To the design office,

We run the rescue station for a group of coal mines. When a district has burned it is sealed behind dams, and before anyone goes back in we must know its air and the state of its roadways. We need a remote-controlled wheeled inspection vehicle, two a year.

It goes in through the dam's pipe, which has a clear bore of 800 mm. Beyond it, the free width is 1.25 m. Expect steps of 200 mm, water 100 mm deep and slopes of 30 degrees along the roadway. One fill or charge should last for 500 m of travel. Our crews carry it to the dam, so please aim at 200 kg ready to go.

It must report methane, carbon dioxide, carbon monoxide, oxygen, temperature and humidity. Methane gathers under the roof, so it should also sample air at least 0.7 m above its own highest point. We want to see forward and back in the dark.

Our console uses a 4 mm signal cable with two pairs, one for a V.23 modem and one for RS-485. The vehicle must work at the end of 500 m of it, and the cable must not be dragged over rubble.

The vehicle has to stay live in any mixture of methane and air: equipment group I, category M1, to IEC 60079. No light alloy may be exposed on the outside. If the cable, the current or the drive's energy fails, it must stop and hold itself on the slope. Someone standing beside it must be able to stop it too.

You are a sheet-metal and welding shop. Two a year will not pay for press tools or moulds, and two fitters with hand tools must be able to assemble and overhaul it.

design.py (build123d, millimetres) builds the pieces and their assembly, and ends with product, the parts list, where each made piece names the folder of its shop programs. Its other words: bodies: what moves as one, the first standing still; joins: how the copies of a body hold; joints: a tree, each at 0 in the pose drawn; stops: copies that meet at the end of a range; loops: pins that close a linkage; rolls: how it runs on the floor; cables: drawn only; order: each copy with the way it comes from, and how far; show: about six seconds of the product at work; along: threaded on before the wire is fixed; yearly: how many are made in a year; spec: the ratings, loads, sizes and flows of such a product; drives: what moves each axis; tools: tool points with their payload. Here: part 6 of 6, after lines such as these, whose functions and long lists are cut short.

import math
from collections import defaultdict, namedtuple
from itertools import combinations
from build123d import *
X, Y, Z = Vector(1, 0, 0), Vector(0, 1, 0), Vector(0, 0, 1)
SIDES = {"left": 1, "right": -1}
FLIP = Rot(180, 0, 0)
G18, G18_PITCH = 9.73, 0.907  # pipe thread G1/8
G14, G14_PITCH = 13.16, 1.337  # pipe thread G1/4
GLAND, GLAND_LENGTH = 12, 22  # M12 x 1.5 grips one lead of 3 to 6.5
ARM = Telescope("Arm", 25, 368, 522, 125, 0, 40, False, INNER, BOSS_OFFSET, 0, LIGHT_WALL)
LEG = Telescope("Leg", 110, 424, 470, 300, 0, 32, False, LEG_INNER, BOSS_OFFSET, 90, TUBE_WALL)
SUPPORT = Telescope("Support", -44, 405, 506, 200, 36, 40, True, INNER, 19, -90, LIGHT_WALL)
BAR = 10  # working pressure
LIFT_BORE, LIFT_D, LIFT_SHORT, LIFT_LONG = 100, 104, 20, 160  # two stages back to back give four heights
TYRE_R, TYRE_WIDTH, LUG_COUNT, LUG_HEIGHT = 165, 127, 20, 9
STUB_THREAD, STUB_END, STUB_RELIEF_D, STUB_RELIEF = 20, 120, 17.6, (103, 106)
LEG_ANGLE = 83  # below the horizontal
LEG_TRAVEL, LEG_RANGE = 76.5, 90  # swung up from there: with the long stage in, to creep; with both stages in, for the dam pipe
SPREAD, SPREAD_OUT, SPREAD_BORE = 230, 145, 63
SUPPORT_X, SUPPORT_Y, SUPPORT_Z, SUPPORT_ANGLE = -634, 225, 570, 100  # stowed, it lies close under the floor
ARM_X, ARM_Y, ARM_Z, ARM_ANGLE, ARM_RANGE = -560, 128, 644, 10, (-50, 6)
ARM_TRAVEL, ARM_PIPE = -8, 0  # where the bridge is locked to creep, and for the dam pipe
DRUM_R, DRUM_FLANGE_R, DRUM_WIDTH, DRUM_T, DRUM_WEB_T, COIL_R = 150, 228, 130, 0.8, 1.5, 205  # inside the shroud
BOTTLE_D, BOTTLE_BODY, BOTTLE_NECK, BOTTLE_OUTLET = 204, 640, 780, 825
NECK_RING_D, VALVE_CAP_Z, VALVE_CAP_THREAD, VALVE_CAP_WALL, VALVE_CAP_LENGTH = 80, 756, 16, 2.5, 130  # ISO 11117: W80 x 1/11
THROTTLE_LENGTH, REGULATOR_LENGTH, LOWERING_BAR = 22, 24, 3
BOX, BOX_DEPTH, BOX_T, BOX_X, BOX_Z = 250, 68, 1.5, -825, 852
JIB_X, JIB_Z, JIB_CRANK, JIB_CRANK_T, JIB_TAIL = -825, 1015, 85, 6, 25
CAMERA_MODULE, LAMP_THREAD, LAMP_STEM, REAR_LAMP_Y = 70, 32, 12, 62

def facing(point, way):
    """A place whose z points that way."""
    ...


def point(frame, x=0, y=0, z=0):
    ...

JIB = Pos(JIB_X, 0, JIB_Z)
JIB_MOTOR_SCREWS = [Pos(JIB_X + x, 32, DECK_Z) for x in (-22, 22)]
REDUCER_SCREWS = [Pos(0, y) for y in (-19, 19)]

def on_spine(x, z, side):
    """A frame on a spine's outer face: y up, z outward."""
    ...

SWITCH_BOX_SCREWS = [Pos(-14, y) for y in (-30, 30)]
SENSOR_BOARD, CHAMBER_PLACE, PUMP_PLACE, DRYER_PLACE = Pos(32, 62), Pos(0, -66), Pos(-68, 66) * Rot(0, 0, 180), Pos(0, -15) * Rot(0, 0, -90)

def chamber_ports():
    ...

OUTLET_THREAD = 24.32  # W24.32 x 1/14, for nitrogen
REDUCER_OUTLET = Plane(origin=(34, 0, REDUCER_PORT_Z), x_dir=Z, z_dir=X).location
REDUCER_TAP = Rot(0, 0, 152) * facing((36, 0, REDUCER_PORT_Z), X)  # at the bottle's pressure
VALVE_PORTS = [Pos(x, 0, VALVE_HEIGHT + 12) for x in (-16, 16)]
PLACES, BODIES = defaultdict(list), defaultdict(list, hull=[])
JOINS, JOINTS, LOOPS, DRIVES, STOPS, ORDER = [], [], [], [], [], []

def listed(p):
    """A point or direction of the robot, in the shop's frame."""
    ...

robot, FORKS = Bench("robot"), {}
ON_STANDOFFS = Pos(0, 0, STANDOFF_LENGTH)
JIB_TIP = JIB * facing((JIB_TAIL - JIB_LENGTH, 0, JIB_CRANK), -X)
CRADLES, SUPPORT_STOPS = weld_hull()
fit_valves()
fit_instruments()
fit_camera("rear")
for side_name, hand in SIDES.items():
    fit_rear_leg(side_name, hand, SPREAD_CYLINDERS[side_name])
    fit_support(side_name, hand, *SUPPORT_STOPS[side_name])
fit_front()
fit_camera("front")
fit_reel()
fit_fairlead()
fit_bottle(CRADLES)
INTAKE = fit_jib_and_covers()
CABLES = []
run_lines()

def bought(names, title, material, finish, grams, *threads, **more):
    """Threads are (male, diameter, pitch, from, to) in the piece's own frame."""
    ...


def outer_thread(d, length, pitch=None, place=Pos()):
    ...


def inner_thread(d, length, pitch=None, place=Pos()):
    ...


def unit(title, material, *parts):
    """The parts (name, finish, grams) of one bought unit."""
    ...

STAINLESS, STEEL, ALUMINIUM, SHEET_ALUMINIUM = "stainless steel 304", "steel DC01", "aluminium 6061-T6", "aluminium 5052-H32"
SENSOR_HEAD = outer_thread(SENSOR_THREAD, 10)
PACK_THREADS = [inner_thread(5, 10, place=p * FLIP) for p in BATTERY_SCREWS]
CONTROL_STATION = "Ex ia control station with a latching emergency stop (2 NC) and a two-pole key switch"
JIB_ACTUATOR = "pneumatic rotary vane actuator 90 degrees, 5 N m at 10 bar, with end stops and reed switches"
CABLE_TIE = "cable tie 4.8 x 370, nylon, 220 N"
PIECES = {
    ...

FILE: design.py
    **bought("Tyre", "wheel 13 x 5.00-6, conductive lugged tyre on a steel rim, 4 x M10 on 90", "rubber", "black rubber", 2200),
    **bought("Hub cap", "snap-in hub cap for a 52 mm bore", "polyethylene", "grey plastic", 6),
    **bought("Axle nut", "all-metal self-locking thin nut M20x1.5, 30 across flats, 10 high", "stainless steel", STAINLESS, 36, inner_thread(STUB_THREAD, 10, place=FLIP)),
    **unit("slip ring, 4 ways, 2 A, intrinsically safe", "stainless steel", ("Slip ring housing", STAINLESS, 160), ("Slip ring core", "black plastic", 40)),
    **bought("Tether coil", "two-pair mining signal cable 4 mm, 500 m", "copper and PVC", "#7a4a3a plastic", 8000),
    **bought("Nitrogen bottle", "nitrogen bottle 20 l, 200 bar, filled, with valve W24.32 x 1/14", "steel", "#c9cacc paint", 26000,
             outer_thread(OUTLET_THREAD, 14, 1.814, facing((20, 0, BOTTLE_OUTLET), -X)), outer_thread(NECK_RING_D, VALVE_CAP_THREAD, 2.309, Pos(0, 0, VALVE_CAP_Z) * FLIP)),
    **bought("Valve cap", "open steel valve guard ISO 11117, W80 x 1/11, drop-tested for bottles to 40 kg", "steel", "#c9cacc paint", 650, inner_thread(NECK_RING_D, VALVE_CAP_THREAD, 2.309, FLIP)),
    **bought("Bottle connector", "angled bottle connector W24.32 x 1/14, 300 bar, with excess-flow valve and filling port, for a steel-braided hose", "brass", "brass", 160,
             inner_thread(OUTLET_THREAD, 14, 1.814, FLIP)),
    **bought("Reducer", "panel pressure reducer, preset 200 to 10 bar, with gauges and relief valve", "brass", "brass", 1200, *(inner_thread(5, 10, place=p * FLIP) for p in REDUCER_SCREWS),
             *(inner_thread(G14, 11, G14_PITCH, p) for p in (REDUCER_OUTLET, REDUCER_TAP))),
    **bought("Main valve", "3/2 normally closed soft-start and dump solenoid valve 15 V 0.6 W, Ex ia, G1/4, with four push-in outlets", "brass", "nickel", 380, outer_thread(G14, 8, G14_PITCH)),
    **bought("Pressure sensor", "pressure transducer 0 to 250 bar, 5 V, Ex ia, G1/4", "stainless steel", STAINLESS, 50, outer_thread(G14, 8, G14_PITCH)),
    **bought("Control station", CONTROL_STATION, "antistatic polyester", "yellow plastic", 240, *(inner_thread(5, 10, place=p * FLIP) for p in SWITCH_BOX_SCREWS)),
    **bought("Stop button", CONTROL_STATION, "plastic", "red plastic", 15),
    **bought("Charging socket", "panel socket, 5 ways, M16, with a screw cap", "stainless steel", STAINLESS, 35, outer_thread(16, 10)),
    **bought("Bottle strap", "band clamp 205 x 25 x 0.8 with a screw lock", "stainless steel", STAINLESS, 120, flexible=True),
    **bought("Valve", "5/3 spring-centred solenoid valve with closed centre, 15 V 0.6 W, Ex ia, 18 mm, for a manifold", "aluminium", "black plastic", 130,
             *(inner_thread(G18, 8, G18_PITCH, p) for p in VALVE_PORTS)),
    **bought("Brake valve", "3/2 normally closed spring-return solenoid valve with its own exhaust, 15 V 0.6 W, Ex ia, 18 mm, for a manifold", "aluminium", "black plastic", 100),
    **bought("Push-in fitting", "push-in fitting G1/8 for hose, with sealing ring", "brass", "nickel", 12, outer_thread(G18, 6, G18_PITCH)),
    **bought("Push-in elbow", "swivel push-in elbow G1/8 for 6 mm hose, with sealing ring", "brass", "nickel", 16, outer_thread(G18, 6, G18_PITCH)),
    **bought("Outlet plug", "blanking plug for a 4 mm push-in outlet", "plastic", "red plastic", 1),
    **bought("Throttle", "swivel double throttle G1/8, meter-in and meter-out, for 6 mm hose, with sealing ring", "brass", "nickel", 20, outer_thread(G18, 6, G18_PITCH)),
    **bought("Jib throttle", "swivel double fine throttle G1/8, meter-in and meter-out, for 4 mm hose, with sealing ring", "brass", "nickel", 20, outer_thread(G18, 6, G18_PITCH)),
    **bought("Lowering regulator", f"screw-in pressure regulator G1/8 with free return flow, set to {LOWERING_BAR} bar, with sealing ring", "brass", "nickel", 40, outer_thread(G18, 6, G18_PITCH),
             inner_thread(G18, 8, G18_PITCH, Pos(0, 0, REGULATOR_LENGTH))),
    **bought("Hose tail", "hose tail for 3 mm bore, with an 8 mm stem", "brass", "nickel", 6),
    **bought("Port plug", "screw plug G1/8 with a hexagon socket and sealing ring", "brass", "nickel", 6, outer_thread(G18, 6, G18_PITCH)),
    **bought("Silencer", "sintered silencer G1/8", "bronze", "bronze", 9, outer_thread(G18, 6, G18_PITCH)),
    **bought("Jib actuator", JIB_ACTUATOR, ALUMINIUM, "black paint", 520, *(inner_thread(5, 10, place=JIB.inverse() * p * FLIP) for p in JIB_MOTOR_SCREWS)),
    **bought("Jib shaft", JIB_ACTUATOR, STAINLESS, STAINLESS, 60, inner_thread(5, 11, place=facing((0, 0.3 - JIB_CRANK_T / 2, 0), -Y))),
    **bought("Intake filter", "sintered dust filter for a 10 mm tube", "bronze", "bronze", 25),
    **bought("Lithium-ion pack", "potted Ex ia lithium-ion pack 14.8 V 10 Ah with protection, thermistor, 1.5 A limiter and a diode-blocked charging inlet", "cells and potting", "black plastic", 1700, *PACK_THREADS),
    **bought("Nickel-cadmium pack", "potted Ex ia nickel-cadmium pack 7.2 V 7 Ah with protection, 1 A limiter and a diode-blocked charging inlet", "cells and potting", "black plastic", 1900, *PACK_THREADS),
    **bought("Methane sensor", "infrared methane sensor 0 to 100%, 5 V, M20 head with O-ring", "stainless steel", STAINLESS, 45, SENSOR_HEAD),
    **bought("Carbon dioxide sensor", "infrared carbon dioxide sensor 0 to 5%, 5 V, M20 head with O-ring", "stainless steel", STAINLESS, 45, SENSOR_HEAD),
    **bought("Carbon monoxide sensor", "electrochemical carbon monoxide cell 0 to 1000 ppm with amplifier, 5 V, M20 head with O-ring", "plastic", "red plastic", 20, SENSOR_HEAD),
    **bought("Oxygen sensor", "electrochemical oxygen cell 0 to 25% with amplifier, 5 V, M20 head with O-ring", "plastic", "blue plastic", 20, SENSOR_HEAD),
    **bought("Air probe", "temperature and humidity probe 5 V, M16", "stainless steel", STAINLESS, 70, outer_thread(16, 10)),
    **bought("Pump", "diaphragm gas pump 6 V 0.6 W", "plastic", "black plastic", 90),
    **bought("Dryer", "desiccant cartridge 100 ml with bracket", "plastic", "white plastic", 160),
    **bought("Camera module", "Ex ia wide-angle camera module 9 to 18 V 2 W with an LED ring and RS-485 output", "plastic", "black plastic", 110),
    **bought("Camera pane", "toughened sight glass 52 x 6", "glass", "clear", 32),
    **bought("Lamp", "Ex ia LED lamp 9 to 18 V 3 W, M32", "stainless steel", STAINLESS, 200, outer_thread(LAMP_THREAD, LAMP_STEM, 1.5)),
    **bought("Lamp nut", "hex lock nut M32x1.5, 36 across flats, 4 high", "brass", "nickel", 11, inner_thread(LAMP_THREAD, 4, 1.5, FLIP)),
    **bought("Gland nut", "hex lock nut M12x1.5, 15 across flats, 2.8 high", "brass", "nickel", 2, inner_thread(GLAND, 2.8, place=FLIP)),
    **bought("Panel nut", "hex lock nut M16x1.5, 19 across flats, 2.8 high", "brass", "nickel", 3.1, inner_thread(16, 2.8, place=FLIP)),
    **bought("Large washer", "large or penny washer ISO7093 M5, 15 x 1, zinc steel", "steel", "zinc steel", 1.2),
    **bought("Flanged bush", "flanged composite bush 20 x 23 x 21.5, flange 30", "mild steel strip with sintered bronze and PTFE lining", "tin-plated steel", 19.6),
    **bought("Guide bush", "filament-wound bush 40 x 45 x 25", "glass fibre and epoxy with PTFE lining", "black plastic", 16),
    **bought("Bush bed", "two-part epoxy casting resin", "resin", "grey plastic", 4),
    **bought("Slide pad", "composite slide plate 20 x 20 x 1.5", "mild steel strip with sintered bronze and PTFE lining", "tin-plated steel", 4.4),
    **bought("Rail plug", "tube end plug or cap, plug for tube 30 x 30 x 1-2.5", "polyethylene", "black plastic", 4.9),
    **bought("Bar plug", "ribbed end plug for thick-walled tube dia. 40 x 3-5", "polyethylene", "black plastic", 7.1),
    **bought("Tether arm plug", "tube end plug or cap, plug for tube dia. 25 x 1-2.5", "polyethylene", "black plastic", 2.9),
    **bought("Hose tie", CABLE_TIE, "nylon", "black plastic", 2, flexible=True),
    **bought("Leg hose tie", CABLE_TIE, "nylon", "black plastic", 2, flexible=True),
    "Cable gland": {"bought": "GLAND M12", "material": "PA6", "finish": "black plastic"},  # every lead that it passes is intrinsically safe
    "Sealing washer": {"bought": "NYLON M5"},
    "Insert": {"bought": "INSERT M4x6", "finish": "brass"},
    **bought("Circlip 20", "shaft circlip DIN 471 20 x 1.2, groove 19 x 1.3", "spring steel", "blackened spring steel", 1.3),
    **bought("Circlip 16", "shaft circlip DIN 471 16 x 1, groove 15.2 x 1.1", "spring steel", "blackened spring steel", 0.8),
    **bought("Grommet", "rubber grommet for a 35 mm hole, 35 x 28, 1.5 mm panel", "rubber", "black rubber", 5.3, flexible=True),
}


CHAMBER_FRAME = on_spine(BOX_X, BOX_Z, -1) * CHAMBER_PLACE * ON_STANDOFFS
FLOWS = [{"of": "air", "bar": 0.1, "in": listed(point(CHAMBER_FRAME * chamber_ports()[1], z=10)), "out": listed(point(CHAMBER_FRAME * chamber_ports()[0], z=10)), "bore": 4}]


def both(moves):
    return {f"{side} {name}": value for side in SIDES for name, value in moves.items()}


def steer(turn):
    return {"left ram": ARM.stroke * (turn == "right"), "right ram": ARM.stroke * (turn == "left")}


def rolled_by(axle, distance):
    return {f"{name} {axle} wheel": round(side * math.degrees(distance / TYRE_R), 1) for name, side in SIDES.items()}


# Travel: the belly clears the floor by 155, the legs by 125. Up a slope it runs with both steering rams out; 30 degrees asks a grip of 0.9 of the tyres, and 27 degrees 0.8.
#   A leg's nearer runner carries 2.1 kN and 33 N m of roll, under a third of its static rating. The bridge cylinder carries 3.1 kN at most, and pushes 4.5.
# A step of 200: the supports lift the bridge onto it. With the bridge right up, the hull is then set down there on the stowed supports, whose feet lie behind its
#   centre of mass; the legs are spread and folded right up, the support rams push it on, and the rear wheels are drawn over the last 40 one after the other.
# Dam pipe: the track is drawn in first, at travelling height and with the stroke in; against the tyre's scrub that takes 1.6 of the cylinder's 2.5 kN. Then the
#   stroke goes out and stays out, to keep the tyres behind the reel, and the legs fold. So it needs a bore of 790, and creeps on both steering rams, 36 to 49
#   clear of a level floor. Beyond the pipe it goes the same way back; rising takes 5.4 of a lift cylinder's 7 kN.
TRAVEL_POSE = {**both({"rear lift": LEG_TRAVEL, "short stage": 0}), "bridge lift": ARM_TRAVEL}
PUSH = {**both({"stroke": LEG.stroke}), "roll": LEG.stroke, **rolled_by("front", LEG.stroke), "reel": round(math.degrees(LEG.stroke / COIL_R), 1)}
HALF_FOLDED = both({"stroke": LEG.stroke, "short stage": -LIFT_SHORT / 2, "rear lift": LEG_ANGLE - 1})
PIPE_POSE = {**both({"stroke": LEG.stroke, "spread": -SPREAD_OUT, "short stage": -LIFT_SHORT, "rear lift": LEG_RANGE}), "bridge lift": ARM_PIPE}

SHOW = [{"move": steer("left"), "seconds": 0.5}, {"move": steer("right"), "seconds": 0.7},
        {"move": {**steer("ahead"), "bridge lift": ARM_RANGE[0]}, "seconds": 0.8},
        {"move": both({"support lift": -SUPPORT.out}), "seconds": 0.4},
        {"move": both({"support swing": SUPPORT_ANGLE, "spread": SPREAD - SPREAD_OUT}), "seconds": 0.8},
        {"move": TRAVEL_POSE, "seconds": 1}, {"move": PUSH, "seconds": 1},
        {"move": {"left stroke": 0}, "seconds": 0.5}, {"move": {"right stroke": 0}, "seconds": 0.5},
        {"move": {"jib": 90}, "seconds": 0.7}, {"move": {"jib": 0, **both({"spread": -SPREAD_OUT})}, "seconds": 0.7},
        {"move": HALF_FOLDED, "seconds": 0.5}, {"move": PIPE_POSE, "seconds": 0.4}]

product = {
    "name": "GMRI pneumatic mine inspection robot",
    "yearly": 2,
    "pieces": PIECES,
    "bodies": dict(BODIES),
    "joins": JOINS,  # every machine screw and bolt goes in with medium thread-locker, and every pipe thread has its sealing ring
    "joints": JOINTS,
    "loops": LOOPS,
    "stops": STOPS,
    "drives": DRIVES,
    "tools": [{"on": INTAKE, "at": listed(JIB_TIP.position), "payload_kg": 0.05}],  # it carries nothing but its instruments; the load allows for a wet filter
    "rolls": {"along": listed(X), "wheels": [["left rear wheel", "Tyre-1"], ["right rear wheel", "Tyre-2"]]},
    # Bottle: its valve stays under a steel cap. An excess-flow valve in the connector shuts if the hose to the reducer, which lies under the right shell, is torn.
    # Gas: bottle 200 bar, reducer 10 bar, main valve, four hoses to the four manifolds. Each of the 16 drives has a 5/3 valve with a closed centre, which stops it at
    #   any of its reed switches, and a double throttle in each line; the exhaust galleries are open. Eight 3/2 valves, each with its own exhaust, release the brakes, the
    #   rod locks and the lift's blocking valves. All of these hold without gas and without current.
    # Lowering: the chamber that carries the weight is metered out, and the other is fed at only 3 bar, by a regulator on the valve. The carrying side then stays
    #   under 10 bar: 9.7 in a lift cylinder and 8.9 in the bridge's.
    # Range: the stroke is metered in and shut off at its switch, so it takes only the pressure that the ground asks for, under 1 bar on a firm level floor and
    #   8 bar on 30 degrees. A level step takes about 2.3 of the bottle's 3,600 normal litres: 460 m. The pressure sensor tells the console when to turn back.
    # Rail 1: lithium-ion pack, 14.8 V, 1.5 A, through the key switch. It feeds the camera board (two cameras and two lamps, 0.35 A a pair, one pair at a time,
    #   each on its own fuse and lead) and, by two bus leads, the valve boards. Each switches 20 coils of 40 mA, seven at a time at most, by its valve loom, and
    #   reads up to 23 reed switches by its switch loom; the right one's looms also reach the main valve and the pressure sensor.
    # Rail 2: nickel-cadmium pack, 7.2 V, 1 A, through the key switch's other pole. It feeds the main board with its modem and, by one bus lead, the sensor
    #   board: pump 0.1 A, four gas sensors and the air probe 0.2 A, each on its own lead. Optocouplers on the main board part the two rails.
    #   Both packs are charged in place, above ground, by the socket in the bulkhead.
    # Tether: two pairs from the console, through the coil and the slip ring, to the barriers of the main board (V.23) and the camera board (RS-485).
    # Stop: the button on the tail breaks the feed of every coil, by its lead to the camera board. The main valve then vents the supply, the 5/3 valves shut, and
    #   brakes and locks close. A flat pack, a broken bus lead or a silent tether does the same.
    "cables": CABLES,
    "order": ORDER + robot.steps,
    "show": SHOW,
    "spec": {"grams": 200000, "volts": 14.8, "flows": FLOWS, "loads": [{"in": "Manifold-1", "bar": BAR}, {"in": "Nitrogen bottle-1", "bar": 200}]},
}
